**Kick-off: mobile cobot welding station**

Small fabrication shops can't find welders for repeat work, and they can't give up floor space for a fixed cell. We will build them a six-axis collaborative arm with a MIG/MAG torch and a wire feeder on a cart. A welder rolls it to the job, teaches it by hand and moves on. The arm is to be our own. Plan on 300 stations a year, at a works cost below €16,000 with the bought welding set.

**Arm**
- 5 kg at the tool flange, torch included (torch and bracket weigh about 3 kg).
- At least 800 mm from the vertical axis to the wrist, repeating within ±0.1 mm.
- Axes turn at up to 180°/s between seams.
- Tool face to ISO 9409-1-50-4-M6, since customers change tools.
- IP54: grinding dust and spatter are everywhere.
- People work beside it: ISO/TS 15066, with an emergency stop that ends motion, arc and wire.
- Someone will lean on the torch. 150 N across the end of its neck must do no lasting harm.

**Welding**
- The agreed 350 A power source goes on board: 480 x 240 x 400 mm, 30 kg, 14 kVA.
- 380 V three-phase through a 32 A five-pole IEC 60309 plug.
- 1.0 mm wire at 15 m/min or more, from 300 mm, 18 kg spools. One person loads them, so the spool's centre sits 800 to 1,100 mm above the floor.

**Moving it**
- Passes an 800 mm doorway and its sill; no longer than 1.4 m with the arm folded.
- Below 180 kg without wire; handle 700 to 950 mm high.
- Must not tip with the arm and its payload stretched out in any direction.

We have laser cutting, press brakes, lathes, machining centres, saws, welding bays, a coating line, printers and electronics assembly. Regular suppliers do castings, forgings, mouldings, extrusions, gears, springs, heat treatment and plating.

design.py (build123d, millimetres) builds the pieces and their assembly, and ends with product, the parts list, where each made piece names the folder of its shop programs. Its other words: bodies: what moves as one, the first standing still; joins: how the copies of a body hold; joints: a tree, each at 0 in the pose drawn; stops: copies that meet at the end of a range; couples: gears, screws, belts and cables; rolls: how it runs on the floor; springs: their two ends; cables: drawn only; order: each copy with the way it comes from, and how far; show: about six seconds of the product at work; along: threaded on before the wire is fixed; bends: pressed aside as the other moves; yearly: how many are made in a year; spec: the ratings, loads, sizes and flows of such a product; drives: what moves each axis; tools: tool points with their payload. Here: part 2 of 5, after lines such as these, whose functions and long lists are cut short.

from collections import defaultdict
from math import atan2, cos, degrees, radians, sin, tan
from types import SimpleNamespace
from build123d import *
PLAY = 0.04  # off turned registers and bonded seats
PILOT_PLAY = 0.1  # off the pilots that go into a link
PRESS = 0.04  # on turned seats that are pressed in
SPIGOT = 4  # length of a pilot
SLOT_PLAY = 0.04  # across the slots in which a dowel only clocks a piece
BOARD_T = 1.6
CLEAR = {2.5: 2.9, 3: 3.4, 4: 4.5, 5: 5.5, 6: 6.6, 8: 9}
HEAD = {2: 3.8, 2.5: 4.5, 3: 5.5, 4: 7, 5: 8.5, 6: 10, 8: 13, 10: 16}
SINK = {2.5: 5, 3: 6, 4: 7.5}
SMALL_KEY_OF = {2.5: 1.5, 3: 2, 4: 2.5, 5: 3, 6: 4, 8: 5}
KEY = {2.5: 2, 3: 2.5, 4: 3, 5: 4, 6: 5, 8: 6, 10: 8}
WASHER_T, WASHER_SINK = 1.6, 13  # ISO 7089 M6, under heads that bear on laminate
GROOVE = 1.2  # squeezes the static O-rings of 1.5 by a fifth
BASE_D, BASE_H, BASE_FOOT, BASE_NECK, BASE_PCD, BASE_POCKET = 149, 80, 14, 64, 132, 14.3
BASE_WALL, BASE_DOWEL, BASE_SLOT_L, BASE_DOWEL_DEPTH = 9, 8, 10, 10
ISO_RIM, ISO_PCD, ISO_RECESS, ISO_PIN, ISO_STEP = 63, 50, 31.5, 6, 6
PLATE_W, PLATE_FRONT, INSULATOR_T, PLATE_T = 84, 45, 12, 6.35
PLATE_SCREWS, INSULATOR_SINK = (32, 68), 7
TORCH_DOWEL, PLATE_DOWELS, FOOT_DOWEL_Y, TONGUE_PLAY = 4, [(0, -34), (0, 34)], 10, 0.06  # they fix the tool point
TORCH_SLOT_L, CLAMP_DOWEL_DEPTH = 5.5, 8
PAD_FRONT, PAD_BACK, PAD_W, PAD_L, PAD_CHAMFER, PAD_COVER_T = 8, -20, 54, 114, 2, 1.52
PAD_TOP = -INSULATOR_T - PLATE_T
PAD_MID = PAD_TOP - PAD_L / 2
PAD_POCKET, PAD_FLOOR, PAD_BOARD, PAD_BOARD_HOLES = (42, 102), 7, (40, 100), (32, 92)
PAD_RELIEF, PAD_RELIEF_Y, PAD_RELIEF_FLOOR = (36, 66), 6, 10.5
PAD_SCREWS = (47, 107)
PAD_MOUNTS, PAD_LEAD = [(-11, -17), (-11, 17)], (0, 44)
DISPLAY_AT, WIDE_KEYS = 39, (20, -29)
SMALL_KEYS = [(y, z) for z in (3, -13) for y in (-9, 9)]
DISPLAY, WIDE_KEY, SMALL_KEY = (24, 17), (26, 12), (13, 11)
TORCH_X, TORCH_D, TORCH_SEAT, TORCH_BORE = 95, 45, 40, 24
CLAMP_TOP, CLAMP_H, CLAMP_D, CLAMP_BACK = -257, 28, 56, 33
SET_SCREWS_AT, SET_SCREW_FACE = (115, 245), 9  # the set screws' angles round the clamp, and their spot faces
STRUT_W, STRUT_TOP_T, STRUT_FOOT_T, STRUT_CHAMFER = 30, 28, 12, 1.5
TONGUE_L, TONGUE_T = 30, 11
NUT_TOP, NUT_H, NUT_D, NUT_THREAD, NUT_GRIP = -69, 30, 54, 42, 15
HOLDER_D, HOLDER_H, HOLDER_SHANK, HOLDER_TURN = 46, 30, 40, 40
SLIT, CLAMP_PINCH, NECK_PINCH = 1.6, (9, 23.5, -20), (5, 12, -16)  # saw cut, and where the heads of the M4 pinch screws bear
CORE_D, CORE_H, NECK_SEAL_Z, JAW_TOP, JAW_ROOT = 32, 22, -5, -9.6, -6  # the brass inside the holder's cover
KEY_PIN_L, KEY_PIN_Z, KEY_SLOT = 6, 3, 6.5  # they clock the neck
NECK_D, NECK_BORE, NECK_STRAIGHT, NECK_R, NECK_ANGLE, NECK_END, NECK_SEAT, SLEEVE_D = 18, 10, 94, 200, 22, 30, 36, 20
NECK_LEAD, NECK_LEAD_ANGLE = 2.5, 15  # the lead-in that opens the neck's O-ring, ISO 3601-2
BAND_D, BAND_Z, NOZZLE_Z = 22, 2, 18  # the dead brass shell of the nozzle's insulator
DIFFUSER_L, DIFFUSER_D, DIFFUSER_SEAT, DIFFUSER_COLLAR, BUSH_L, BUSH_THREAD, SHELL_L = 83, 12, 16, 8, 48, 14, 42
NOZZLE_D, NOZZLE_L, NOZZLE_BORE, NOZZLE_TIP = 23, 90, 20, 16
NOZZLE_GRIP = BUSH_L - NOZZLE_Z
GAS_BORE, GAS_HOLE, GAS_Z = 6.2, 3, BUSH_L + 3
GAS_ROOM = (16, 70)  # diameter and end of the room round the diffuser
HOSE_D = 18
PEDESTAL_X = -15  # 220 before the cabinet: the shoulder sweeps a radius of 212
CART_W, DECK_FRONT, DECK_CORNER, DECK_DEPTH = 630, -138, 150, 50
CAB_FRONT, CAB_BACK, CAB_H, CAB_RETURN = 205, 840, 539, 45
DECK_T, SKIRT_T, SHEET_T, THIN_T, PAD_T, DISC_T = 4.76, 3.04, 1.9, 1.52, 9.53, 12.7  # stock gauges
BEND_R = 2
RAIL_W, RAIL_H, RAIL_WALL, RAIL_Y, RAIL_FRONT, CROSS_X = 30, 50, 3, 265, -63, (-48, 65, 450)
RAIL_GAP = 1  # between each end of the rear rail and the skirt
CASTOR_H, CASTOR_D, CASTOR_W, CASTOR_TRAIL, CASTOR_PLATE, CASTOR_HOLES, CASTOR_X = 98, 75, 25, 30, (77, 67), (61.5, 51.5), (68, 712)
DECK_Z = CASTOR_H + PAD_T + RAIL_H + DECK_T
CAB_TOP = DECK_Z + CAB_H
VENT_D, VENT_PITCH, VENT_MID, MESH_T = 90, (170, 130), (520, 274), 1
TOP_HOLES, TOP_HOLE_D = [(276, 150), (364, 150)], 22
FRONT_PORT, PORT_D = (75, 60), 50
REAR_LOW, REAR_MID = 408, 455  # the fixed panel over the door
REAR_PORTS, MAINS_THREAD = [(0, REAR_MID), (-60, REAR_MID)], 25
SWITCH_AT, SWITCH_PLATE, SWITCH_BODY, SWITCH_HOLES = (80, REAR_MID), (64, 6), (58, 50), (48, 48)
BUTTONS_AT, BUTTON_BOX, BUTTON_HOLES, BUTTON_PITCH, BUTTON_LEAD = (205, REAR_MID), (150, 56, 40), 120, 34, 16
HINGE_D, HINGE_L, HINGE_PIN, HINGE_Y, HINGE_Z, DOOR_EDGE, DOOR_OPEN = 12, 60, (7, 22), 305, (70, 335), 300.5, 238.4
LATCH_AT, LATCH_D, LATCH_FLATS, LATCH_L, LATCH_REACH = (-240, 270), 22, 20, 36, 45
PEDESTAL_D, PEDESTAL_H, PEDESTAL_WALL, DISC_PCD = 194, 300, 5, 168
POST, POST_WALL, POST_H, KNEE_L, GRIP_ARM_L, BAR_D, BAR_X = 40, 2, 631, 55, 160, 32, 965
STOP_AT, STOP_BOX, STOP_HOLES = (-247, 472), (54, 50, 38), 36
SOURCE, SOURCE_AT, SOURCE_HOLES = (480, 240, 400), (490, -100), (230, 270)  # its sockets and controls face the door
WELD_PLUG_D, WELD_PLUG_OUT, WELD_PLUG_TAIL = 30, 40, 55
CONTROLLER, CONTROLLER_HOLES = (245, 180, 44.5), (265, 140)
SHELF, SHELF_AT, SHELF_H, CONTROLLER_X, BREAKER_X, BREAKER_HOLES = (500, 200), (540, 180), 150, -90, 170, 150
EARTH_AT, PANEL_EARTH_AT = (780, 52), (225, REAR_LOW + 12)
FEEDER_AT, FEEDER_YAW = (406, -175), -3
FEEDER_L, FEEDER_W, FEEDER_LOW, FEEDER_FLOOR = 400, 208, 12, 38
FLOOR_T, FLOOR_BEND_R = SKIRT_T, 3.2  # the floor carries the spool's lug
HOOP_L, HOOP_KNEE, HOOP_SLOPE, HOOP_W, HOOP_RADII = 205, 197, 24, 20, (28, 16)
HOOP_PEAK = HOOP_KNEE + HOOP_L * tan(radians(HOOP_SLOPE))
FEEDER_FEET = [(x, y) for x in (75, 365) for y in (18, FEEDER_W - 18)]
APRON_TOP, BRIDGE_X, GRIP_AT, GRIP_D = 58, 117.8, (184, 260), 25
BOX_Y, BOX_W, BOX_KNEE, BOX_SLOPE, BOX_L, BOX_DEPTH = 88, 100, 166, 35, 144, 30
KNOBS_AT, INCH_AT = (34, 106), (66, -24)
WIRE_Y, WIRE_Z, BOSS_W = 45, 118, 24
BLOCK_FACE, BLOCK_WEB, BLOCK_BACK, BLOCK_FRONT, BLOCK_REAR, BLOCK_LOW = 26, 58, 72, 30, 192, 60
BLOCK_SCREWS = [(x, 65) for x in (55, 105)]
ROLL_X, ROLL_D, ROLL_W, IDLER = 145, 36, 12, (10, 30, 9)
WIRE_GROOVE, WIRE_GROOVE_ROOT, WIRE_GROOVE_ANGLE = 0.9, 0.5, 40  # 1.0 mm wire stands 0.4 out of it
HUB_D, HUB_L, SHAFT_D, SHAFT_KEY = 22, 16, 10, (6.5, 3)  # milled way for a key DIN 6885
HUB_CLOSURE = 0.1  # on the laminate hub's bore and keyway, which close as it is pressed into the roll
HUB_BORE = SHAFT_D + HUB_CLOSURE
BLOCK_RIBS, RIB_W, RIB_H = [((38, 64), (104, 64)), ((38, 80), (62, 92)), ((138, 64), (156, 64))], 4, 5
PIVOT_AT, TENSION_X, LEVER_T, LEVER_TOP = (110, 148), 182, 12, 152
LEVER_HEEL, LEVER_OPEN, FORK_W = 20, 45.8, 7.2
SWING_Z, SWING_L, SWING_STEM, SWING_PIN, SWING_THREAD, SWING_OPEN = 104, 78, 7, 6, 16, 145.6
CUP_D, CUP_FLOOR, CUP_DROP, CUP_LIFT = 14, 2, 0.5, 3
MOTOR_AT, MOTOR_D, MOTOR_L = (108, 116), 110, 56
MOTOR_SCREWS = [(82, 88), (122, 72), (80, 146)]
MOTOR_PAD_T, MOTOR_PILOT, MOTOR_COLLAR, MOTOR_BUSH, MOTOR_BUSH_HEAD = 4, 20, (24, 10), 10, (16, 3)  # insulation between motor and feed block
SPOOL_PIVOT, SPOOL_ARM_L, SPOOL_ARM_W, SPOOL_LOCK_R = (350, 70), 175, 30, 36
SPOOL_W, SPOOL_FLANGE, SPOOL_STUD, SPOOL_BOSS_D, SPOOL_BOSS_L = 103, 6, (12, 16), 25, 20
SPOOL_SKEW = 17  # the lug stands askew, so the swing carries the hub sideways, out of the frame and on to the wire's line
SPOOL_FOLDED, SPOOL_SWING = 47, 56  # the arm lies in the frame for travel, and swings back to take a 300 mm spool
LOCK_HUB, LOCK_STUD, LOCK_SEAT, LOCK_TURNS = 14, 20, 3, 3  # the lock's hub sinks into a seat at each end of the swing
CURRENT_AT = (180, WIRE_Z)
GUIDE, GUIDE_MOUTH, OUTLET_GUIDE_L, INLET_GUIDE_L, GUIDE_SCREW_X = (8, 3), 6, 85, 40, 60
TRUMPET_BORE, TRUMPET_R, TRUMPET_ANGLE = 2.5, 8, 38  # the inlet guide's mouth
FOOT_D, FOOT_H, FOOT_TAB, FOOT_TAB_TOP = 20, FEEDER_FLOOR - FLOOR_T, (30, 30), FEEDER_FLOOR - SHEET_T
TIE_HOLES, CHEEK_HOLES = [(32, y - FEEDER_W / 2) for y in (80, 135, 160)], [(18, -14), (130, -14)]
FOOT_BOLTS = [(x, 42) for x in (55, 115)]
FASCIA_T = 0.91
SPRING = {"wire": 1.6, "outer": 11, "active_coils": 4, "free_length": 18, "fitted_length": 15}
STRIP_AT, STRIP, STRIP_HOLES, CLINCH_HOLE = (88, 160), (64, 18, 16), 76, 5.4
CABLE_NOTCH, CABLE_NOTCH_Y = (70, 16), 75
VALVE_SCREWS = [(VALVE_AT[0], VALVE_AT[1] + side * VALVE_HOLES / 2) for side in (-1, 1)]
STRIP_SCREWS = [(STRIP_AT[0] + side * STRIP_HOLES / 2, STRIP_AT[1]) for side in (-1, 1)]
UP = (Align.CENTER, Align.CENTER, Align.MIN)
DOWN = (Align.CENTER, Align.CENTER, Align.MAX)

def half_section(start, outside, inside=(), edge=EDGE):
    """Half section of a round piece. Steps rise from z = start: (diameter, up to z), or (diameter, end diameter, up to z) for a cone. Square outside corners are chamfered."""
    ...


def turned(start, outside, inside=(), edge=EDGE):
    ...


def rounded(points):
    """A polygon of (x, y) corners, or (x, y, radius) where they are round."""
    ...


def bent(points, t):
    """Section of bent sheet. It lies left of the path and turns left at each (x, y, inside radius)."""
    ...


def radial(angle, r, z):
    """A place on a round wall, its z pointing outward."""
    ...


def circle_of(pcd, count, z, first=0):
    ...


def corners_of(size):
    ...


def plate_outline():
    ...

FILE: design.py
def make_insulator():
    """Keeps the welding current out of the arm; it mates with ISO 9409-1-50-4-M6."""
    with BuildPart() as plate:
        extrude(plate_outline(), -INSULATOR_T)
        Cylinder((ISO_RECESS - PLAY) / 2, SPIGOT, align=UP)
        with Locations([at * Rot(180, 0, 0) for at in circle_of(ISO_PCD, 4, -INSULATOR_T, 45)]):
            CounterBoreHole(CLEAR[6] / 2, WASHER_SINK / 2, INSULATOR_SINK)
        with Locations((ISO_PCD / 2, 0)):
            Hole(ISO_PIN / 2, 7)
        with GridLocations(*PLATE_SCREWS, 2, 2):
            Hole(5 / 2)
        with Locations(PLATE_DOWELS):
            Hole(TORCH_DOWEL / 2)
    return plate.part


def plate_slot():
    """The first dowel locates the plate, and the second clocks it in this slot"""
    with BuildSketch() as slot:
        with Locations(PLATE_DOWELS[1]):
            SlotOverall(TORCH_SLOT_L, TORCH_DOWEL + SLOT_PLAY, rotation=90)
    return slot.sketch


def make_mount_plate():
    with BuildPart() as plate:
        extrude(plate_outline(), -PLATE_T)
        with GridLocations(*PLATE_SCREWS, 2, 2):
            Hole(CLEAR[5] / 2)
        with Locations(PLATE_DOWELS[0]):
            Hole(TORCH_DOWEL / 2)
        extrude(plate_slot(), -PLATE_T, mode=Mode.SUBTRACT)
        with Locations(PAD_MOUNTS):
            CounterSinkHole(CLEAR[6] / 2, 1.12 * 6, counter_sink_angle=90)
    return plate.part


PAD_T_CASE = PAD_FRONT - PAD_COVER_T - PAD_BACK
KEYPAD = Plane((PAD_FRONT - PAD_COVER_T, 0, PAD_MID), (0, 1, 0), (1, 0, 0)).location  # the case's open face, on the tool
TONGUE_SCREWS = [(0, -PAD_L / 2 + 8), (0, -PAD_L / 2 + 22)]


def tongue_seat():  # takes the strut's tongue
    with BuildSketch() as seat:
        with Locations((0, -PAD_L / 2)):
            RectangleRounded(STRUT_W + TONGUE_PLAY, 2 * TONGUE_L + 10, 5)
    return seat.sketch


def make_keypad_case():
    with BuildPart() as case:
        with BuildSketch():
            RectangleRounded(PAD_W, PAD_L, 4)
        extrude(amount=-PAD_T_CASE)
        chamfer(case.edges().group_by(Axis.Z)[0], PAD_CHAMFER)
        with BuildSketch():
            RectangleRounded(*PAD_POCKET, 4)
        extrude(amount=-PAD_FLOOR, mode=Mode.SUBTRACT)
        with BuildSketch():
            with Locations((0, PAD_RELIEF_Y)):
                RectangleRounded(*PAD_RELIEF, 4)
        extrude(amount=-PAD_RELIEF_FLOOR, mode=Mode.SUBTRACT)
        with BuildSketch(Plane.XY.offset(-PAD_T_CASE)):
            add(tongue_seat())
        extrude(amount=TONGUE_T, mode=Mode.SUBTRACT)
        with GridLocations(*PAD_SCREWS, 2, 2):
            Hole(2.5 / 2, 7)
        with Locations([(*p, -PAD_FLOOR) for p in corners_of(PAD_BOARD_HOLES)]):
            Hole(2.5 / 2, 7)
        with Locations([(*p, TONGUE_T - PAD_T_CASE) for p in TONGUE_SCREWS]):
            Hole(6 / 2, PAD_T_CASE - TONGUE_T - PAD_FLOOR)
        with Locations([KEYPAD.inverse() * Pos(*p, PAD_TOP) for p in PAD_MOUNTS]):
            Hole(6 / 2, 14)
        with Locations(PAD_LEAD):  # thread of the lead's gland
            Hole(8 / 2)
    return case.part


def make_keypad_cover():
    with BuildPart() as cover:
        with BuildSketch():
            RectangleRounded(PAD_W, PAD_L, 4)
            for size, places in ((DISPLAY, [(0, DISPLAY_AT)]), (WIDE_KEY, [(0, y) for y in WIDE_KEYS]), (SMALL_KEY, SMALL_KEYS)):
                with Locations(places):
                    RectangleRounded(size[0] + 1, size[1] + 1, 2.5, mode=Mode.SUBTRACT)
        extrude(amount=PAD_COVER_T)
        with GridLocations(*PAD_SCREWS, 2, 2):
            Hole(CLEAR[2.5] / 2)
    return cover.part


def make_keypad_board():
    with BuildPart() as board:
        with BuildSketch():
            RectangleRounded(*PAD_BOARD, 3.5)
        extrude(amount=BOARD_T)
        with GridLocations(*PAD_BOARD_HOLES, 2, 2):
            Hole(2.7 / 2)
    return board.part


def key_switch(size, proud):
    with BuildPart() as key:
        with BuildSketch():
            RectangleRounded(*size, 2)
        extrude(amount=PAD_FLOOR - BOARD_T + PAD_COVER_T + proud)
        fillet(key.edges().group_by(Axis.Z)[-1], 0.8)
    return key.part


STRUT_FOOT = TORCH_X - CLAMP_BACK
FOOT_SCREWS = [CLAMP_TOP - 8, CLAMP_TOP - 20]
FOOT_DOWELS = [Pos(0, side * FOOT_DOWEL_Y) * radial(0, STRUT_FOOT, CLAMP_TOP - CLAMP_H / 2) for side in (-1, 1)]
CLAMP_DOWELS = [Pos(-TORCH_X, 0, -CLAMP_TOP) * at * Rot(180, 0, 0) for at in FOOT_DOWELS]


def strut_outline():
    top, low, back = PAD_TOP - PAD_L, CLAMP_TOP - CLAMP_H, STRUT_FOOT - STRUT_FOOT_T
    return rounded([(PAD_BACK, top + TONGUE_L), (PAD_BACK, top - 14, 3), (1, top - 20, 6), (back, CLAMP_TOP + 2, 6), (back, low, 2), (STRUT_FOOT, low), (STRUT_FOOT, CLAMP_TOP + 12, 6),
                    (STRUT_TOP_T, top - 4.2, 2), (PAD_BACK + TONGUE_T, top - 4.2, 4.1), (PAD_BACK + TONGUE_T, top + TONGUE_L)])


def make_torch_strut():
    with BuildPart() as strut:
        with BuildSketch(Plane.XZ):
            add(strut_outline())
        extrude(amount=STRUT_W / 2, both=True)
        chamfer(strut.edges().filter_by(Plane.XZ), STRUT_CHAMFER)
        with Locations([radial(0, PAD_BACK, PAD_MID + z) for _, z in TONGUE_SCREWS]):
            Hole(CLEAR[6] / 2, TONGUE_T)
        with Locations([radial(0, STRUT_FOOT, z) for z in FOOT_SCREWS]):
            Hole(CLEAR[5] / 2, STRUT_FOOT_T)
        with Locations(FOOT_DOWELS):
            Hole(TORCH_DOWEL / 2, STRUT_FOOT_T)
    return strut.part


CLAMP_SET_SCREWS = [radial(angle, CLAMP_D / 2, -8) for angle in SET_SCREWS_AT]
SET_SCREW_SEATS = [Pos(0, 0, CLAMP_TOP) * at * Pos(0, 0, (TORCH_SEAT - CLAMP_D) / 2) for at in CLAMP_SET_SCREWS]  # they lock the torch against turning


def pinch_seat(at):
    return Pos(*at) * Rot(0, 90, 0)


def pinch_cuts(at, low, high):
    """The slit along +y of a ring, and the hole of the screw that draws it shut."""
    with BuildPart() as cuts:
        with Locations((0, 0, low)):
            Box(SLIT, CLAMP_D, high - low, align=(Align.CENTER, Align.MIN, Align.MIN))
        with Locations(pinch_seat(at)):
            Cylinder(SINK[4] / 2, CLAMP_D, align=UP)
            Cylinder(CLEAR[4] / 2, at[0], align=DOWN)
            Cylinder(4 / 2, 19, align=DOWN)
    return cuts.part


def clamp_outline():
    with BuildSketch() as shape:
        Circle(CLAMP_D / 2)
        Rectangle(CLAMP_BACK, CLAMP_D, align=(Align.MAX, Align.CENTER))
        chamfer(shape.vertices().group_by(Axis.X)[0], 10)
    return shape.sketch


def clamp_slot():
    """The first dowel locates the clamp, and the second clocks it in this slot"""
    with BuildSketch(Plane(CLAMP_DOWELS[1])) as slot:
        SlotOverall(TORCH_SLOT_L, TORCH_DOWEL + SLOT_PLAY, rotation=90)
    return slot.sketch


def make_torch_clamp():
    with BuildPart() as clamp:
        extrude(clamp_outline(), -CLAMP_H)
        Hole(TORCH_SEAT / 2)
        with Locations([radial(180, CLAMP_BACK, z - CLAMP_TOP) for z in FOOT_SCREWS]):
            Hole(5 / 2, 11)
        with Locations(CLAMP_DOWELS[0]):
            Hole(TORCH_DOWEL / 2, CLAMP_DOWEL_DEPTH)
        extrude(clamp_slot(), -CLAMP_DOWEL_DEPTH, mode=Mode.SUBTRACT)
        with Locations(CLAMP_SET_SCREWS):
            Cylinder(SET_SCREW_FACE / 2, 10, align=UP, mode=Mode.SUBTRACT)
            Hole(6 / 2, 10)
        add(pinch_cuts(CLAMP_PINCH, -CLAMP_H, 0), mode=Mode.SUBTRACT)
    return clamp.part


def torch_body_section():
    top = NUT_TOP - NUT_H + NUT_GRIP
    return half_section(CLAMP_TOP - CLAMP_H, [(TORCH_SEAT - 0.1, CLAMP_TOP), (TORCH_D, NUT_TOP - NUT_H), (NUT_THREAD - 3, NUT_TOP - NUT_H + 4), (NUT_THREAD, top)], [(TORCH_BORE, top)])


def make_torch_body():
    with BuildPart() as tube:
        revolve(torch_body_section(), Axis.Z)
        with Locations(SET_SCREW_SEATS):
            Hole(6.1 / 2, 2)
    return tube.part


def make_torch_nut():
    """The union nut that is captive on the torch cable."""
    ribs = [step for z in (7, 14, 21) for step in ((NUT_D, z), (NUT_D - 3, z + 2))]
    return turned(0, [*ribs, (NUT_D, NUT_H - 2), (NUT_D, NUT_D - 4, NUT_H)], [(NUT_THREAD, NUT_GRIP), (NUT_THREAD + 1, NUT_GRIP + 4), (36, NUT_H)])


def neck_holder_section():
    bore = NECK_D + 0.05
    return half_section(-CORE_H, [(CORE_D - 0.1, 0), (TORCH_BORE - 0.1, HOLDER_SHANK)],
                        [(bore, NECK_SEAL_Z - 1), (NECK_D + 2 * GROOVE, NECK_SEAL_Z + 1), (bore, NECK_SEAT - HOLDER_H), (8, HOLDER_SHANK - 18), (12, HOLDER_SHANK)])


KEY_PIN = radial(90 - HOLDER_TURN, TORCH_BORE / 2 - 0.3, KEY_PIN_Z)


def make_neck_holder():
    """Passes current, gas and wire from the cable to the neck, which its two jaws grip all round; 4 mm of laminate lie between it and the clamp."""
    with BuildPart() as holder:
        revolve(neck_holder_section(), Axis.Z)
        add(pinch_cuts(NECK_PINCH, -CORE_H, JAW_TOP), mode=Mode.SUBTRACT)
        with Locations((0, JAW_ROOT, JAW_TOP)):
            Box(CORE_D, CORE_D, SLIT, align=(Align.CENTER, Align.MIN, Align.MIN), mode=Mode.SUBTRACT)
        with Locations(KEY_PIN):
            Hole(TORCH_DOWEL / 2, KEY_PIN_L)
    return holder.part


def holder_cover_section():
    return half_section(-HOLDER_H, [(HOLDER_D - 12, HOLDER_D, -CORE_H), (HOLDER_D, 0)], [(SLEEVE_D + 0.4, -CORE_H), (CORE_D, 0)])


def make_holder_cover():
    with BuildPart() as cover:
        revolve(holder_cover_section(), Axis.Z)
        with Locations(pinch_seat(NECK_PINCH) * Pos(0, 0, -NECK_PINCH[0])):
            Cylinder(SINK[4] / 2, HOLDER_D, align=UP, mode=Mode.SUBTRACT)
    return cover.part


NECK_NOSE = NECK_D - 2 * NECK_LEAD * tan(radians(NECK_LEAD_ANGLE))
NECK_BEND = [Pos(-NECK_R, 0, -NECK_STRAIGHT) * Rot(0, angle, 0) * Pos(NECK_R, 0) for angle in (0, NECK_ANGLE)]
NECK_TIP = NECK_BEND[1] * Pos(0, 0, -NECK_END) * Rot(180, 0, 0)  # z along the wire


def swan_neck(d, bore, start=0):
    with BuildPart() as tube:
        with BuildLine(Plane.XZ):
            Line((0, -start), (0, -NECK_STRAIGHT))
            bend = CenterArc((-NECK_R, -NECK_STRAIGHT), NECK_R, -NECK_ANGLE, NECK_ANGLE)
            PolarLine(bend @ 0, NECK_END, -90 - NECK_ANGLE)
        with BuildSketch(Plane.XY.offset(-start)):
            Circle(d / 2)
            Circle(bore / 2, mode=Mode.SUBTRACT)
        sweep()
    return tube.part


def make_neck():
    with BuildPart() as neck:
        add(swan_neck(NECK_D, NECK_BORE, NECK_LEAD))
        revolve(half_section(-NECK_LEAD, [(NECK_D, NECK_NOSE, 0)], [(NECK_BORE, 0)], edge=0), Axis.Z)
        with Locations(NECK_TIP):
            Hole(12 / 2, 20)
        with BuildSketch(Plane.XZ):
            RectangleRounded(TORCH_DOWEL + PLAY, 2 * KEY_SLOT, 1.6)
        extrude(amount=-NECK_D, mode=Mode.SUBTRACT)
    return neck.part


def make_neck_sleeve():
    return swan_neck(SLEEVE_D, NECK_D, NECK_SEAT - HOLDER_H + CORE_H + 1)


def diffuser_section():
    return half_section(-16, [(12, -4), (9.4, 0), (DIFFUSER_SEAT, DIFFUSER_COLLAR), (BUSH_THREAD - 2.3, DIFFUSER_COLLAR + 4), (BUSH_THREAD, BUSH_L), (DIFFUSER_D, DIFFUSER_L)],
                        [(GAS_BORE, GAS_Z + 2), (GAS_BORE, 5, GAS_Z + 2.2), (5, DIFFUSER_L - 10), (6, DIFFUSER_L)])


GAS_OUTLETS = [radial(90 * k, DIFFUSER_D / 2, GAS_Z) for k in range(4)]  # they also take the pin that tightens the diffuser


def make_diffuser():
    with BuildPart() as diffuser:
        revolve(diffuser_section(), Axis.Z)
        with Locations(GAS_OUTLETS):
            Hole(GAS_HOLE / 2, 5)
    return diffuser.part


BUSH_CORE = [(BAND_D - 2, NOZZLE_Z - 2), (NOZZLE_BORE - 3, SHELL_L)]


def make_nozzle_bush():
    """Laps over the neck's sleeve, so that no live metal lies open behind the nozzle."""
    return turned(-3, [(BAND_D + 0.5, BAND_Z), *BUSH_CORE, (NOZZLE_BORE - 1.4, BUSH_L)], [(SLEEVE_D + 0.1, 0), (DIFFUSER_SEAT + 0.4, DIFFUSER_COLLAR + 4), (BUSH_THREAD, BUSH_L)], edge=0.3)


def make_bush_shell():
    return turned(BAND_Z, [(BAND_D, NOZZLE_Z), (NOZZLE_BORE, SHELL_L)], BUSH_CORE, edge=0.3)


def nozzle_section():
    return half_section(0, [(NOZZLE_D, NOZZLE_L / 2), (NOZZLE_D, NOZZLE_TIP, NOZZLE_L)],
                        [(NOZZLE_BORE, NOZZLE_GRIP), (NOZZLE_BORE + 0.4, NOZZLE_GRIP + 4), (NOZZLE_BORE - 1, GAS_ROOM[0], NOZZLE_GRIP + 10), GAS_ROOM, (GAS_ROOM[0], NOZZLE_TIP - 3, GAS_ROOM[1] + 0.5),
                         (NOZZLE_TIP - 3, NOZZLE_L)], edge=0.3)


def make_nozzle():
    with BuildPart() as nozzle:
        revolve(nozzle_section(), Axis.Z)
    return nozzle.part


def cable_end():
    """The torch cable's boot, with the ferrule that screws into the neck holder."""
    low, seat = CLAMP_TOP - CLAMP_H + HOLDER_SHANK, NUT_TOP - NUT_H + NUT_GRIP
    return turned(low - 12, [(12, low), (TORCH_BORE - 1, seat), (40, seat + 4), (35, NUT_TOP + 55), (35, HOSE_D + 2, NUT_TOP + 63)], [(6, NUT_TOP + 63)])


def spring_guard(rows, wire):
    """A coil round a bending cable; a row for each turn: its frame and its mean diameter."""
    points = []
    for (here, d0), (there, d1) in zip(rows, rows[1:]):
        for k in range(8):
            spot = Rot(0, 0, 45 * k) * Pos((d0 + (d1 - d0) * k / 8) / 2, 0)
            points.append((here * spot).position * (1 - k / 8) + (there * spot).position * (k / 8))
    with BuildPart() as guard:
        with BuildLine():
            coil = Spline(points)
        with BuildSketch(Plane(coil @ 0, z_dir=coil % 0)):
            Circle(wire / 2)
        sweep(is_frenet=True)
    return guard.part


def along_bend(radius, length):
    """The frame so far along a cable that leaves along z and bends toward x."""
    return Pos(radius, 0) * Rot(0, degrees(length / radius), 0) * Pos(-radius, 0)


# ---------------------------------------------------------------- Cart
HALF_W = CART_W / 2
SIDE_FRONT, SIDE_BACK = CAB_FRONT + CAB_RETURN + 0.5, CAB_BACK - POST + 0.2
REAR_SCREWS = [(y, z) for y in (POST / 2 - HALF_W, HALF_W - POST / 2) for z in (REAR_LOW + 17, CAB_H - 24)]
RIVET_NUT_HOLE, POST_NUTS = 9, [radial(0, POST / 2, z) for _, z in REAR_SCREWS[:2]]
LONG_RAIL, CROSS_RAIL, REAR_RAIL = CAB_BACK - RAIL_W - RAIL_FRONT, 2 * RAIL_Y - RAIL_W, CART_W - 2 * (SKIRT_T + RAIL_GAP)
RAIL_VENT, BAR_VENT = radial(0, RAIL_H / 2, 50), 40
TOP_RAIL, TOP_RAIL_VENT = CART_W - 2 * POST, radial(0, POST / 2, BAR_VENT)
BAR_WALL, MITRE = 2, 22.5
FEEDER = Pos(*FEEDER_AT, CAB_TOP) * Rot(0, 0, FEEDER_YAW)


def box_tube(w, h, wall, length, start=0, end=0):
    """Along z, with its ends mitred about y by start and end."""
    with BuildPart() as tube:
        with BuildSketch(Plane.XY.offset(-w)):
            RectangleRounded(w, h, wall + 1)
            RectangleRounded(w - 2 * wall, h - 2 * wall, 1, mode=Mode.SUBTRACT)
        extrude(amount=length + 2 * w)
        split(bisect_by=Plane(Rot(0, start, 0)))
        split(bisect_by=Plane(Pos(0, 0, length) * Rot(0, end, 0)), keep=Keep.BOTTOM)
    return tube.part


def round_tube(d, wall, length):
    with BuildPart() as tube:
        with BuildSketch():
            Circle(d / 2)
            Circle(d / 2 - wall, mode=Mode.SUBTRACT)
        extrude(amount=length)
    return tube.part


def make_deck():
    with BuildPart() as deck:
        extrude(rounded([(DECK_FRONT, -HALF_W, DECK_CORNER), (CAB_BACK, -HALF_W), (CAB_BACK, HALF_W), (DECK_FRONT, HALF_W, DECK_CORNER)]), -DECK_T)
        with Locations((PEDESTAL_X, 0)):
            Hole(20 / 2)  # vents the pedestal
        with Locations([EARTH_AT, *(Vector(SOURCE_AT) + p for p in corners_of(SOURCE_HOLES))]):
            Hole(CLEAR[6] / 2)
    return deck.part


def make_skirt():
    r = DECK_CORNER - SKIRT_T
    with BuildPart() as skirt:
        extrude(bent([(CAB_BACK, HALF_W), (DECK_FRONT, HALF_W, r), (DECK_FRONT, -HALF_W, r), (CAB_BACK, -HALF_W)], SKIRT_T), DECK_T - DECK_DEPTH)
    return skirt.part


def make_long_rail():
    return box_tube(RAIL_H, RAIL_W, RAIL_WALL, LONG_RAIL)


def make_cross_rail():
    with BuildPart() as rail:
        add(box_tube(RAIL_H, RAIL_W, RAIL_WALL, CROSS_RAIL))
        with Locations(RAIL_VENT):
            Hole(5 / 2, RAIL_WALL)
    return rail.part


def make_rear_rail():
    with BuildPart() as rail:
        add(box_tube(RAIL_H, RAIL_W, RAIL_WALL, REAR_RAIL))
        with Locations(RAIL_VENT):
            Hole(5 / 2, RAIL_WALL)
    return rail.part


def make_top_rail():  # carries the top's rear edge and the feeder's rear feet: 0.05 mm of sag under a full spool
    with BuildPart() as rail:
        add(box_tube(POST, POST, POST_WALL, TOP_RAIL))
        with Locations(TOP_RAIL_VENT):
            Hole(5 / 2, POST_WALL)
    return rail.part


def make_castor_pad():
    with BuildPart() as pad:
        with BuildSketch():
            RectangleRounded(CASTOR_PLATE[0] + 33, CASTOR_PLATE[1] + 13, 6)
        extrude(amount=PAD_T)
        with GridLocations(*CASTOR_HOLES, 2, 2):
            Hole(8 / 2)
    return pad.part


def make_pedestal():
    return round_tube(PEDESTAL_D, PEDESTAL_WALL, PEDESTAL_H - DISC_T)


def make_pedestal_ring():
    with BuildPart() as ring:
        Cylinder(PEDESTAL_D / 2 - PEDESTAL_WALL - 0.2, DISC_T, align=DOWN)
        Hole(DISC_PCD / 2 - 16)
        with PolarLocations(DISC_PCD / 2, 8):
            Hole(6 / 2)
    return ring.part


def make_adapter_disc():
    with BuildPart() as disc:
        Cylinder(PEDESTAL_D / 2, DISC_T, align=DOWN)
        with PolarLocations(DISC_PCD / 2, 8):
            CounterSinkHole(CLEAR[6] / 2, 1.12 * 6, counter_sink_angle=90)
        with PolarLocations(BASE_PCD / 2, 4, 45):
            Hole(8 / 2)
        with PolarLocations(BASE_PCD / 2, 2, 90):
            Hole(BASE_DOWEL / 2)
    return disc.part


def make_cabinet_hood():
    """Front wall with two returns, and the top, from one sheet."""
    relief = BEND_R + SHEET_T + 1
    with BuildPart() as hood:
        with BuildSketch(Plane.XZ):
            add(bent([(CAB_BACK, CAB_H), (CAB_FRONT, CAB_H, BEND_R), (CAB_FRONT, 0)], SHEET_T))
        extrude(amount=HALF_W, both=True)
        with Locations([(CAB_FRONT, y, 0) for y in (-HALF_W, HALF_W)]):
            Box(2 * relief, 2 * relief, CAB_H, align=UP, mode=Mode.SUBTRACT)
        extrude(bent([(CAB_FRONT + CAB_RETURN, HALF_W), (CAB_FRONT, HALF_W, BEND_R), (CAB_FRONT, -HALF_W, BEND_R), (CAB_FRONT + CAB_RETURN, -HALF_W)], SHEET_T), CAB_H - relief)
        with Locations([(CAB_BACK, y, CAB_H) for y in (-HALF_W, HALF_W)]):  # round the posts
            Box(2 * POST, 2 * POST, POST, mode=Mode.SUBTRACT)
        with Locations([(*p, CAB_H) for p in TOP_HOLES]):
            Hole(TOP_HOLE_D / 2, SHEET_T)
        with Locations([Pos(0, 0, -DECK_Z) * FEEDER * Pos(*p) for p in FEEDER_FEET]):
            Hole(CLEAR[6] / 2, SHEET_T)
        with Locations(Pos(0, FRONT_PORT[0]) * radial(0, CAB_FRONT, FRONT_PORT[1])):
            Hole(PORT_D / 2, SHEET_T)
        with Locations(Pos(0, STOP_AT[0]) * radial(0, CAB_FRONT, STOP_AT[1])), GridLocations(0, STOP_HOLES, 1, 2):
            Hole(CLEAR[4] / 2, SHEET_T)
    return hood.part


def make_side_panel():
    with BuildPart() as panel:
        with BuildSketch():
            with Locations((SIDE_FRONT, 0)):
                Rectangle(SIDE_BACK - SIDE_FRONT, CAB_H - SHEET_T, align=Align.MIN)
            with Locations(VENT_MID), GridLocations(*VENT_PITCH, 3, 4):
                Circle(VENT_D / 2, mode=Mode.SUBTRACT)
        extrude(amount=SHEET_T)
    return panel.part


SWITCH_SCREWS = [Pos(*SWITCH_AT) * Pos(*p) for p in corners_of(SWITCH_HOLES)]
BUTTON_SCREWS = [Pos(*BUTTONS_AT) * Pos(side * BUTTON_HOLES / 2, 0) for side in (-1, 1)]


def make_rear_panel():
    with BuildPart() as panel:
        with BuildSketch():
            with Locations((0, REAR_LOW)):
                RectangleRounded(CART_W - 8, CAB_H - 1 - REAR_LOW, 4, align=(Align.CENTER, Align.MIN))
        extrude(amount=SHEET_T)
        for port, d in zip((*REAR_PORTS, SWITCH_AT, BUTTONS_AT), (MAINS_THREAD + 0.5, PORT_D, 12, BUTTON_LEAD + 0.5)):
            with Locations(port):
                Hole(d / 2)
        with Locations(*REAR_SCREWS, PANEL_EARTH_AT):
            Hole(7 / 2)
        with Locations(SWITCH_SCREWS + BUTTON_SCREWS):
            Hole(CLEAR[4] / 2)
    return panel.part


def latch_outline(play=0):
    with BuildSketch() as shape:
        Circle((LATCH_D + play) / 2)
        Rectangle(2 * LATCH_D, LATCH_FLATS + play, mode=Mode.INTERSECT)
    return shape.sketch


def make_rear_door():
    with BuildPart() as door:
        with BuildSketch():
            with Locations((4 - HALF_W, 3)):
                RectangleRounded(DOOR_EDGE + HALF_W - 4, REAR_LOW - 6, 4, align=Align.MIN)
            with Locations((0, REAR_LOW / 2)), GridLocations(*VENT_PITCH, 3, 3):
                Circle(VENT_D / 2, mode=Mode.SUBTRACT)
            with Locations(LATCH_AT):
                add(latch_outline(0.3), mode=Mode.SUBTRACT)
        extrude(amount=SHEET_T)
    return door.part


def vent_mesh(mid, columns, rows):
    """Woven wire that keeps hands and spatter out of the vents; drawn as a plain sheet."""
    with BuildPart() as mesh:
        with BuildSketch():
            with Locations(mid):
                Rectangle((columns - 1) * VENT_PITCH[0] + VENT_D + 12, (rows - 1) * VENT_PITCH[1] + VENT_D + 12)
        extrude(amount=MESH_T)
    return mesh.part


def make_side_mesh():
    return vent_mesh(VENT_MID, 3, 4)


def make_door_mesh():
    return vent_mesh((0, REAR_LOW / 2), 3, 3)


SHELF_SCREWS = [(CONTROLLER_X + x, y) for x, y in corners_of(CONTROLLER_HOLES)] + [(BREAKER_X, side * BREAKER_HOLES / 2) for side in (-1, 1)]


def make_shelf():
    x, high = SHELF[0] / 2, SHELF_H
    with BuildPart() as shelf:
        with BuildSketch(Plane.XZ):
            add(bent([(x, -high), (x, 0, BEND_R), (-x, 0, BEND_R), (-x, -high)], SHEET_T))
        extrude(amount=SHELF[1] / 2, both=True)
        with Locations(SHELF_SCREWS):
            Hole(CLINCH_HOLE / 2, SHEET_T)
    return shelf.part


def make_handle_post():
    with BuildPart() as post:
        add(box_tube(POST, POST, POST_WALL, POST_H, end=MITRE))
        with Locations(POST_NUTS):
            Hole(RIVET_NUT_HOLE / 2, POST_WALL)
    return post.part


def make_handle_knee():
    return box_tube(POST, POST, POST_WALL, KNEE_L, -MITRE, MITRE)


def make_handle_arm():
    return box_tube(POST, POST, POST_WALL, GRIP_ARM_L, -MITRE)


def make_handle_end():
    with BuildPart() as end:
        with BuildSketch():
            RectangleRounded(POST, POST, POST_WALL + 1)
        extrude(amount=SHEET_T)
    return end.part


def vented_bar(d, length):
    with BuildPart() as bar:
        add(round_tube(d, BAR_WALL, length))
        with Locations(radial(90, d / 2, BAR_VENT)):
            Hole(3 / 2, 4)
    return bar.part


def make_handle_bar():
    return vented_bar(BAR_D, CART_W - 2 * POST)

# ---------------------------------------------------------------- Wire feeder
HOOP = [(HOOP_L, FEEDER_FLOOR), (HOOP_L, HOOP_PEAK, HOOP_RADII[1]), (0, HOOP_KNEE, HOOP_RADII[0]), (0, FEEDER_LOW)]
PANEL = Pos(0, BOX_Y + BOX_W / 2, BOX_KNEE) * Rot(0, -BOX_SLOPE, 0)  # the control box's sloping face
ROLL_Z, IDLER_Z = WIRE_Z - ROLL_D / 2, WIRE_Z + IDLER[1] / 2
TRIGGER_AT = Pos(0, 170) * radial(180, 0, 88)


def under_hoop(x, depth):
    """The point at x that lies so deep under the frame's slope."""
    return x, HOOP_KNEE + x * tan(radians(HOOP_SLOPE)) - depth / cos(radians(HOOP_SLOPE))


def facing(x, y, z):
    """A place whose z points to the feeder's open side."""
    return Pos(x, y, z) * Rot(90, 0, 0)


def make_feeder_side():
    back = HOOP_L - THIN_T
    with BuildPart() as side:
        with BuildSketch():
            add(rounded([(THIN_T, FEEDER_LOW), (FEEDER_L, FEEDER_LOW, 4), (FEEDER_L, FEEDER_FLOOR, 4), (back, FEEDER_FLOOR),
                         (*under_hoop(back, THIN_T), HOOP_RADII[1]), (*under_hoop(THIN_T, THIN_T), HOOP_RADII[0])]))
            add(rounded([(HOOP_W, FEEDER_FLOOR, 2), (HOOP_L - 32, FEEDER_FLOOR, 2), (*under_hoop(HOOP_L - 32, 24), 16), (*under_hoop(HOOP_W, 24), 18)]), mode=Mode.SUBTRACT)
        extrude(amount=SHEET_T)
    return side.part


def make_feeder_hoop():
    with BuildPart() as hoop:
        extrude(bent(HOOP, THIN_T), HOOP_W)
    return hoop.part


def make_feeder_floor():
    with BuildPart() as floor:
        with BuildSketch(Plane.XZ.offset(-FEEDER_W / 2)):
            add(bent([(FEEDER_L, FEEDER_LOW), (FEEDER_L, FEEDER_FLOOR, FLOOR_BEND_R), (SHEET_T, FEEDER_FLOOR)], FLOOR_T))
        extrude(amount=FEEDER_W / 2 - SHEET_T, both=True)
        with BuildSketch(Plane.XY.offset(FEEDER_FLOOR)):
            with Locations((238, FEEDER_W / 2 - 2)):
                RectangleRounded(180, FEEDER_W - 76, 6)
        extrude(amount=-FLOOR_T, mode=Mode.SUBTRACT)
        with Locations([(*p, FEEDER_FLOOR) for p in FEEDER_FEET + FOOT_BOLTS]):
            Hole(CLEAR[6] / 2, FLOOR_T)
        with Locations([(*p, FEEDER_FLOOR) for p in VALVE_SCREWS + STRIP_SCREWS]):
            Hole(CLINCH_HOLE / 2, FLOOR_T)
        with Locations((FEEDER_L, CABLE_NOTCH_Y, FEEDER_LOW)):
            Box(3 * FLOOR_T, *CABLE_NOTCH, mode=Mode.SUBTRACT)
    return floor.part


def make_feeder_tie():
    with BuildPart() as plate:
        Box(APRON_TOP - FEEDER_LOW, FEEDER_W - 2 * HOOP_W, SHEET_T, align=(Align.MIN, Align.CENTER, Align.MAX))
        with Locations(TIE_HOLES):
            Hole(CLEAR[4] / 2)
    return plate.part


def make_foot_tab():
    with BuildPart() as tab:
        with BuildSketch():
            RectangleRounded(*FOOT_TAB, 4, align=(Align.CENTER, Align.MAX))
        extrude(amount=SKIRT_T)
    return tab.part


def make_feeder_grip():
    return vented_bar(GRIP_D, FEEDER_W - 2 * SHEET_T)


LOCK_SEATS = [Rot(0, 0, SPOOL_FOLDED - swing) * Pos(0, SPOOL_LOCK_R, -PAD_T) * Rot(180, 0, 0) for swing in (0, SPOOL_SWING)]


def spool_lug_blank():
    """Drawn about the spool arm's pivot; the ends of the slot stop the arm."""
    floor = FEEDER_FLOOR - SPOOL_PIVOT[1]
    with BuildPart() as lug:
        with BuildSketch():
            add(rounded([(-20, floor), (45, floor), (30, 48, 14), (-20, 56, 14), (-48, 26, 12)]))
            with BuildLine(mode=Mode.PRIVATE):
                swing = CenterArc((0, 0), SPOOL_LOCK_R, 90.3 + SPOOL_FOLDED - SPOOL_SWING, SPOOL_SWING - 0.6)
            SlotArc(swing, 8.4, mode=Mode.SUBTRACT)
        extrude(amount=-PAD_T)
        Hole(10 / 2)
    return lug.part


def make_spool_lug():
    with BuildPart() as lug:
        add(spool_lug_blank())
        with Locations(LOCK_SEATS):
            Hole((LOCK_HUB + 0.3) / 2, LOCK_SEAT)
    return lug.part


def make_spool_arm():
    with BuildPart() as arm:
        with BuildSketch():
            SlotCenterPoint((0, SPOOL_ARM_L / 2), (0, 0), SPOOL_ARM_W)
        extrude(amount=DISC_T)
        with Locations((0, 0), (0, SPOOL_LOCK_R)):
            Hole(8 / 2)
    return arm.part


def make_spool_boss():  # its mitre sets the hub square to the wire's line when the arm is swung back
    with BuildPart() as boss:
        with Locations((0, 0, SPOOL_BOSS_L)):
            Cylinder(SPOOL_BOSS_D / 2, 2 * SPOOL_BOSS_L, align=DOWN)
        split(bisect_by=Plane(Rot(0, -SPOOL_SKEW, 0)))
        Hole(SPOOL_STUD[0] / 2)
    return boss.part


def feeder_foot_section():
    return half_section(0, [(FOOT_D, FOOT_H)], [(6, FOOT_H)])


def make_feeder_foot():
    """Insulates the feeder from the cabinet; its two screws stay 8 mm apart."""
    with BuildPart() as foot:
        revolve(feeder_foot_section(), Axis.Z)
    return foot.part


def panel_holes():
    with BuildSketch() as holes:
        with Locations([(x, 0) for x in KNOBS_AT]):
            Circle(10.2 / 2)
        with Locations(INCH_AT):
            Circle(7.2 / 2)
    return holes.sketch


CHEEK_SCREWS = [facing(x, -BOX_W / 2, z) for x, z in CHEEK_HOLES]


def make_control_box():
    """Drawn on its sloping face."""
    bend, half = BEND_R + THIN_T, BOX_W / 2
    down, inward = Vector(0, -1).rotate(Axis.Z, -BOX_SLOPE), Vector(1, 0).rotate(Axis.Z, -BOX_SLOPE)
    foot = down * (BOX_KNEE - APRON_TOP)
    cheek = [Vector(bend, -bend), down * 8 + inward * 2, foot + inward * 2, foot + inward * 26, down * 20 + inward * 26, Vector(BOX_L, -BOX_DEPTH), Vector(BOX_L, -bend)]
    with BuildPart() as box:
        with BuildSketch(Plane.XZ):
            add(bent([(BOX_L, 0), (0, 0, BEND_R), (foot.X, foot.Y)], THIN_T))
        extrude(amount=half - bend, both=True)
        with BuildSketch(Plane.YZ.offset(bend)):
            add(bent([(half, -2 * bend), (half, 0, BEND_R), (-half, 0, BEND_R), (-half, -2 * bend)], THIN_T))
        extrude(amount=BOX_L - bend)
        with BuildSketch(Plane.XZ.offset(-half), Plane.XZ.offset(half - THIN_T)):
            Polygon(*cheek, align=None)
        extrude(amount=THIN_T)
        extrude(panel_holes(), -THIN_T, mode=Mode.SUBTRACT)
        with Locations(PANEL.inverse() * TRIGGER_AT):
            Hole(12.2 / 2, THIN_T)
        with Locations(CHEEK_SCREWS):
            Hole(CLEAR[4] / 2, THIN_T)
    return box.part


def make_fascia():
    with BuildPart() as fascia:
        with BuildSketch():
            with Locations((BOX_L / 2 + 1, 0)):
                RectangleRounded(BOX_L - 4, BOX_W - 6, 2)
            add(panel_holes(), mode=Mode.SUBTRACT)
        extrude(amount=FASCIA_T)
    return fascia.part


def block_outline():
    return rounded([(BLOCK_FRONT, BLOCK_LOW, 4), (160, BLOCK_LOW, 12), (BLOCK_REAR, 95, 12), (BLOCK_REAR, 140, 8), (160, 166, 12), (66, 166, 12), (BLOCK_FRONT, 136, 4)])


def boss_outline(front, back, low):
    with BuildSketch() as boss:
        with Locations((front, low)):
            RectangleRounded(back - front, WIRE_Z + BOSS_W / 2 - low, 3, align=Align.MIN)
    return boss.sketch


LEVER_BACK = WIRE_Y - IDLER[2] / 2 - 1
LEVER_SEAT = BLOCK_BACK - LEVER_BACK - 0.1
CURRENT_HOLE = Pos(*CURRENT_AT) * Rot(180, 0, 0)
WIRE_LINE = Pos(0, WIRE_Z, BLOCK_BACK - WIRE_Y)
BLOCK_FEET = [facing(x, BLOCK_LOW, BLOCK_BACK - y) for x, y in BLOCK_SCREWS]
OUTLET_SCREW, INLET_SCREW = WIRE_LINE * Pos(GUIDE_SCREW_X, 0), WIRE_LINE * Pos(TENSION_X, 0) * Rot(-90, 0, 0)  # on the wire's axis; they hold the guides, which wear


def make_feed_block():
    """Drawn upright on its back; z points to the open side. It stays bare, as it carries the welding current."""
    with BuildPart() as block:
        extrude(block_outline(), BLOCK_BACK - BLOCK_WEB)
        extrude(boss_outline(BLOCK_FRONT, ROLL_X - 24, WIRE_Z - BOSS_W / 2), BLOCK_BACK - BLOCK_FACE)
        extrude(boss_outline(ROLL_X + 24, BLOCK_REAR, SWING_Z - 7), LEVER_SEAT)
        with BuildSketch():
            for start, end in BLOCK_RIBS:
                SlotCenterPoint((Vector(start) + end) / 2, end, RIB_W)
        extrude(amount=BLOCK_BACK - BLOCK_WEB + RIB_H)
        with Locations(PIVOT_AT):
            Cylinder(8, LEVER_SEAT, align=UP)
        with Locations((*PIVOT_AT, LEVER_SEAT)):
            Hole(6 / 2, 15)
        with Locations((TENSION_X, SWING_Z, LEVER_SEAT)):
            Hole(5 / 2, 13)
        with Locations((ROLL_X, ROLL_Z)):
            Hole(MOTOR_COLLAR[0] / 2)
        with Locations(MOTOR_SCREWS):
            Hole(MOTOR_BUSH / 2)
        with Locations(WIRE_LINE * radial(0, BLOCK_FRONT, 0)):
            Hole((GUIDE[0] + 0.1) / 2, BLOCK_REAR)
            Hole(12 / 2, 20)
        with Locations(OUTLET_SCREW, INLET_SCREW):
            Cylinder(5 / 2, WIRE_Y - BLOCK_FACE, align=UP, mode=Mode.SUBTRACT)
        with Locations(BLOCK_FEET):
            Hole(6 / 2, 14)
        with Locations(CURRENT_HOLE):
            Hole(10 / 2, 18)
    return block.part


def make_motor_insulator():  # with the bushes and the roll's hub it keeps the welding voltage off the motor
    with BuildPart() as plate:
        with Locations(MOTOR_AT):
            Cylinder(MOTOR_D / 2, MOTOR_PAD_T, align=DOWN)
        with Locations((ROLL_X, ROLL_Z)):
            Cylinder((MOTOR_COLLAR[0] - PILOT_PLAY) / 2, MOTOR_COLLAR[1], align=UP)
            Hole(MOTOR_PILOT / 2)
        with Locations(MOTOR_SCREWS):
            Hole(MOTOR_BUSH / 2)
    return plate.part


def motor_bush_section():
    return half_section(BLOCK_WEB - BLOCK_BACK - MOTOR_PAD_T + 1, [(MOTOR_BUSH - 0.2, 0), MOTOR_BUSH_HEAD], [(CLEAR[6], MOTOR_BUSH_HEAD[1])], edge=0.3)


def make_motor_bush():
    with BuildPart() as bush:
        revolve(motor_bush_section(), Axis.Z)
    return bush.part


def make_block_foot():  # insulates the live feed block
    with BuildPart() as foot:
        with BuildSketch():
            with Locations((85, 54)):
                RectangleRounded(90, 46, 3)
        extrude(amount=BLOCK_LOW - FEEDER_FLOOR)
        with Locations([Pos(*p) * Rot(180, 0, 0) for p in BLOCK_SCREWS]):
            CounterBoreHole(CLEAR[6] / 2, WASHER_SINK / 2, 12)
        with Locations(FOOT_BOLTS):
            Hole(6 / 2)
    return foot.part


def feed_roll_section(bore=HUB_D):
    root = WIRE_GROOVE_ROOT / 2
    mouth, low = root + WIRE_GROOVE * tan(radians(WIRE_GROOVE_ANGLE / 2)), ROLL_D - 2 * WIRE_GROOVE
    return half_section(-ROLL_W / 2, [(ROLL_D, -mouth), (ROLL_D, low, -root), (low, root), (low, ROLL_D, mouth), (ROLL_D, ROLL_W / 2)], [(bore, ROLL_W / 2)])


def make_feed_roll():
    with BuildPart() as roll:
        revolve(feed_roll_section(), Axis.Z)
    return roll.part


def roll_hub_section():
    return half_section(-HUB_L / 2, [(HUB_D + 1.5 * PRESS, HUB_L / 2)], [(HUB_BORE, HUB_L / 2)])


def keyway():
    with BuildSketch() as slot:
        SlotCenterPoint((SHAFT_KEY[0] / 2, 0), (0, 0), SHAFT_KEY[1] + HUB_CLOSURE)
    return slot.sketch


def make_roll_hub():
    with BuildPart() as hub:
        revolve(roll_hub_section(), Axis.Z)
        extrude(keyway(), HUB_L / 2, both=True, mode=Mode.SUBTRACT)
    return hub.part


def lever_outline():
    """Its heel stops it on the outlet's boss; its round tip lifts the tension cup as the bolt swings in."""
    x, z = PIVOT_AT
    return rounded([(x - LEVER_HEEL, z - 10, 8), (ROLL_X - 20, z - 10, 6), (ROLL_X - 10, IDLER_Z - 10, 6), (ROLL_X + 10, IDLER_Z - 10, 6), (ROLL_X + 20, z - 8, 6),
                    (TENSION_X + 10, z - 8, 3), (TENSION_X + 10, LEVER_TOP, 5), (ROLL_X + 22, LEVER_TOP, 6), (ROLL_X + 8, z + 14, 10), (x - LEVER_HEEL, z + 12, 10)])


def make_pressure_lever():
    with BuildPart() as lever:
        extrude(lever_outline(), LEVER_T)
        with Locations(PIVOT_AT):
            Hole(8 / 2)
        with Locations((ROLL_X, IDLER_Z)):
            Hole(8 / 2)
        with BuildSketch(Plane(facing(TENSION_X + 10, LEVER_TOP, LEVER_T / 2))):  # open fork
            SlotCenterToCenter(20, FORK_W)
        extrude(amount=14, mode=Mode.SUBTRACT)
    return lever.part


CUP_Z = LEVER_TOP - SWING_Z  # along the swing bolt


def swing_bolt_section():
    """Swung out, the cup rests on its shoulder: the spring stays captive and keeps its setting."""
    return half_section(-LEVER_T / 2, [(LEVER_T, LEVER_T / 2), (SWING_STEM, CUP_Z - CUP_DROP), (5, SWING_L)], edge=0.3)


def make_swing_bolt():
    with BuildPart() as bolt:
        revolve(swing_bolt_section(), Axis.Z)
        with Locations(radial(90, 0, 0)):
            Hole(SWING_PIN / 2)
    return bolt.part


def tension_cup_section():
    top = CUP_FLOOR + SPRING["fitted_length"] - CUP_LIFT
    return half_section(0, [(CUP_D, top)], [(5.1, CUP_FLOOR), (SPRING["outer"] + 0.5, top)], edge=0.2)


def make_tension_cup():
    with BuildPart() as cup:
        revolve(tension_cup_section(), Axis.Z)
    return cup.part


def make_tension_spring():
    return round_tube(SPRING["outer"], SPRING["wire"], SPRING["fitted_length"])


GUIDE_BORE = GUIDE[0] - 2 * GUIDE[1]


def make_outlet_guide():
    """The wire enters at the flared end."""
    flare = [(GUIDE_BORE, OUTLET_GUIDE_L - (GUIDE_MOUTH - GUIDE_BORE) / 2), (GUIDE_BORE, GUIDE_MOUTH, OUTLET_GUIDE_L)]
    with BuildPart() as guide:
        revolve(half_section(0, [(GUIDE[0], OUTLET_GUIDE_L)], flare, edge=0), Axis.Z)
    return guide.part


TRUMPET_L, TRUMPET_D = TRUMPET_R * sin(radians(TRUMPET_ANGLE)), TRUMPET_BORE + 2 * TRUMPET_R * (1 - cos(radians(TRUMPET_ANGLE)))


def inlet_guide_section():
    """The wire comes straight from the middle of the spool and 16 degrees askew from its flanges, and meets only the trumpet's radius."""
    r, throat, half = GUIDE[0] / 2, (TRUMPET_BORE / 2, INLET_GUIDE_L - TRUMPET_L), INLET_GUIDE_L / 2
    with BuildSketch(Plane.XZ) as section:
        with BuildLine():
            wall = Polyline((TRUMPET_D / 2, INLET_GUIDE_L), (r, INLET_GUIDE_L), (r, 0), (GUIDE_BORE / 2, 0), (GUIDE_BORE / 2, half - 0.1), (TRUMPET_BORE / 2, half), throat)
            TangentArc(throat, wall @ 0, tangent=(0, 1))
        make_face()
    return section.sketch


def make_inlet_guide():
    with BuildPart() as guide:
        revolve(inlet_guide_section(), Axis.Z)
    return guide.part


# ---------------------------------------------------------------- Standard parts and bought units
def screw(standard, d, length):
    head, top = {"ISO4762": ([(d, 0), (HEAD[d], 0.9 * d), (HEAD[d], HEAD[d] - 0.2 * d, d)], d),
                 "ISO7380": ([(d, 0), (1.75 * d, 0.15 * d), (1.75 * d, d, 0.55 * d)], 0.55 * d),
                 "ISO10642": ([(d, -0.62 * d), (d, 2.24 * d, 0)], 0),
                 "ISO4026": ([(d, 0)], 0)}[standard]
    with BuildPart() as fastener:
        revolve(half_section(-length, [(0.8 * d, d, 0.1 * d - length), *head], edge=0), Axis.Z)
        with BuildSketch(Plane.XY.offset(top)):
            RegularPolygon((KEY[d] if standard == "ISO4762" else d / 2 if standard == "ISO4026" else SMALL_KEY_OF[d]) / 2, 6, major_radius=False)
        extrude(amount=-0.4 * d, mode=Mode.SUBTRACT)
    return fastener.part


def shoulder_screw(d, length, thread):
    with BuildPart() as fastener:
        revolve(half_section(-thread, [(round(0.8 * d), 0), (d - PLAY, length), (1.6 * d, length + 0.7 * d)], edge=0.3), Axis.Z)
        with BuildSketch(Plane.XY.offset(length + 0.7 * d)):
            RegularPolygon(d / 4, 6, major_radius=False)
        extrude(amount=-3, mode=Mode.SUBTRACT)
    return fastener.part


def pin(d, length):
    return turned(0, [(d, length)], edge=0.3)


def hexagon(flats, height, bore, depth=None, stud=0):
    """A nut, or a standoff with its stud."""
    with BuildPart() as nut:
        with BuildSketch():
            RegularPolygon(flats / 2, 6, major_radius=False)
        extrude(amount=height)
        with Locations((0, 0, height)):
            Hole(bore / 2, depth)
        if stud:
            Cylinder(bore / 2, stud, align=DOWN)
    return nut.part


def make_lock_nut():
    with BuildPart() as nut:
        with BuildSketch():
            RegularPolygon(10 / 2, 6, major_radius=False, rotation=30)
        extrude(amount=5.2)
        revolve(half_section(0, [(9.4, 5.4), (9.4, 8, 7)], edge=0), Axis.Z)
        Hole(6 / 2)
    return nut.part


EARTH_LUG = SimpleNamespace(hole=6.4, palm=10, t=1.7, end=18, tube=5.5, bore=3.8, barrel=8)
CURRENT_LUG = SimpleNamespace(hole=10.5, palm=18.5, t=2.6, end=36.75, tube=12.4, bore=9.8, barrel=18)


def cable_lug(size):
    with BuildPart() as lug:
        with BuildSketch():
            Circle(size.palm / 2)
            with Locations((size.palm / 4, 0)):
                Rectangle(size.palm / 2 + 0.2, size.palm)
            Circle(size.hole / 2, mode=Mode.SUBTRACT)
        extrude(amount=size.t)
        for x, width, height, corner in ((size.palm / 2, size.palm, size.t, 0.2 * size.t), (size.end - size.barrel, size.tube, size.tube, size.tube / 2 - 0.02)):
            with BuildSketch(Plane.YZ.offset(x)):
                with Locations((0, height / 2)):
                    RectangleRounded(width, height, corner)
        loft()
        with Locations(radial(0, size.end, size.tube / 2)):
            Cylinder(size.tube / 2, size.barrel, align=DOWN)
            Hole(size.bore / 2, size.barrel)
        with Locations((size.end - size.barrel + 1.3, 0, size.tube)):  # sight hole
            Cylinder(0.8, size.tube, mode=Mode.SUBTRACT)
    return lug.part


def gland(thread, length, bore):
    with BuildPart() as body:
        revolve(half_section(-length, [(thread, 0), (1.15 * thread, thread), (1.15 * thread, bore + 2, 1.3 * thread)], [(bore, 1.3 * thread)], edge=0), Axis.Z)
        add(hexagon(1.2 * thread, 0.25 * thread, bore))
    return body.part


def elbow_plug():
    """M8 socket with the keypad's angled plug in it."""
    with BuildPart() as plug:
        revolve(half_section(-10, [(8, 0), (10, 20)]), Axis.Z)
        with Locations(radial(0, 0, 15)):
            Cone(4, 3, 16, align=UP)
    return plug.part


def make_castor_plate():
    with BuildPart() as plate:
        with BuildSketch():
            RectangleRounded(*CASTOR_PLATE, 6)
        extrude(amount=-2.5)
        with GridLocations(*CASTOR_HOLES, 2, 2):
            Hole(8.2 / 2)
        revolve(half_section(-16.5, [(16, -14.1), (10, -7), (44, 36, -2.5)], edge=0), Axis.Z)
    return plate.part


AXLE = facing(CASTOR_TRAIL, 0, CASTOR_D / 2 - CASTOR_H)


def make_castor_fork():
    with BuildPart() as fork:
        with BuildSketch(Plane.XZ):
            add(rounded([(-25, -11.5), (-25, -20), (CASTOR_TRAIL - 6, AXLE.position.Z - 11, 8), (CASTOR_TRAIL + 12, AXLE.position.Z - 9, 8), (CASTOR_TRAIL + 20, -16, 3), (25, -11.5)]))
        extrude(amount=18.5, both=True)
        with Locations((0, 0, -14)):
            Box(CASTOR_H * 2, 32, CASTOR_H, align=DOWN, mode=Mode.SUBTRACT)
        revolve(half_section(-11.5, [(50, 46, -7.05)], edge=0), Axis.Z)
        Hole(10.1 / 2)
        with Locations(AXLE):
            Cylinder(4, 46)
        with Locations(AXLE * Pos(0, 0, 18.5), AXLE * Pos(0, 0, -23.5)):
            add(hexagon(13, 5, 6))
        with Locations(Pos(CASTOR_TRAIL + 30, 0, -21) * Rot(0, 12, 0)):  # brake pedal
            Box(42, 33, 2.5)
    return fork.part


def make_castor_tyre():
    with BuildPart() as tyre:
        Cylinder(CASTOR_D / 2, CASTOR_W)
        fillet(tyre.edges().filter_by(GeomType.CIRCLE), 4)
        add(make_castor_hub(), mode=Mode.SUBTRACT)
        Hole(10)
    return tyre.part


def make_castor_hub():
    return turned(-15.9, [(20, -CASTOR_W / 2), (CASTOR_D - 18, -4), (CASTOR_D - 12, 4), (CASTOR_D - 18, CASTOR_W / 2), (20, 15.9)], [(8.1, 15.9)])


def footed_case(size, feet, holes, hole_d, corner):
    """A unit's case on a foot plate 2 thick."""
    with BuildPart() as case:
        Box(*size, align=UP)
        fillet(case.edges().filter_by(Axis.X).group_by(Axis.Z)[-1], corner)
        Box(*feet, 2, align=UP)
        with Locations(holes):
            Hole(hole_d / 2, 2)
    return case.part


WELD_SOCKETS = [Pos(0, y) * radial(0, SOURCE[0] / 2 + 6, 70) for y in (-70, 70)]  # electrode and return


def make_power_source():
    with BuildPart() as source:
        add(footed_case(SOURCE, (SOURCE_HOLES[0] + 24, SOURCE_HOLES[1] + 20), corners_of(SOURCE_HOLES), 7, 14))
        with Locations(WELD_SOCKETS):
            Cylinder(16, 6, align=DOWN)
            Hole(13 / 2, 26)
        with Locations([Pos(0, y) * radial(0, SOURCE[0] / 2, 320) for y in (-60, 0, 60)]):  # its own knobs
            Cylinder(14, 16, align=UP)
        with Locations([(0, side * SOURCE[1] / 2, 60 + 14 * k) for side in (-1, 1) for k in range(8)]):  # louvres
            Box(300, 4, 6, mode=Mode.SUBTRACT)
    return source.part


def make_welding_plug():
    """Angled; its cable leaves along x."""
    with BuildPart() as plug:
        revolve(half_section(-25, [(13, 0), (WELD_PLUG_D, WELD_PLUG_OUT + WELD_PLUG_D / 2)], edge=1), Axis.Z)
        with Locations(radial(0, 0, WELD_PLUG_OUT)):
            Cone(WELD_PLUG_D / 2 - 2, 10, WELD_PLUG_TAIL, align=UP)
    return plug.part


def make_hinge_pin():
    return turned(-HINGE_L / 2, [(4, HINGE_D, 4 - HINGE_L / 2), (HINGE_D, 0), HINGE_PIN])


def make_hinge_sleeve():
    return turned(0, [(HINGE_D, HINGE_L / 2 - 4), (HINGE_D, 4, HINGE_L / 2)], [(HINGE_PIN[0] + 0.2, HINGE_PIN[1] + 1), (0, HINGE_L / 2)])


def make_latch_housing():
    with BuildPart() as barrel:
        extrude(latch_outline(), -LATCH_L)
        revolve(half_section(0, [(28, 2), (28, 24, 4.5)]), Axis.Z)
        Hole(14.1 / 2)
    return barrel.part


LATCH_GRIP = POST + SHEET_T  # the tongue turns in behind the post


def make_latch_wing():
    with BuildPart() as wing:
        revolve(half_section(-LATCH_GRIP, [(16, -LATCH_L - 0.1), (14, 4.6), (22, 8)]), Axis.Z)
        with BuildSketch(Plane.XY.offset(8)):
            SlotOverall(40, 7)
        extrude(amount=16)
        with Locations((0, 0, -LATCH_GRIP - 3.8)):
            Box(8, 8, 3.8, align=UP)
            Hole(6 / 2, 14)
    return wing.part
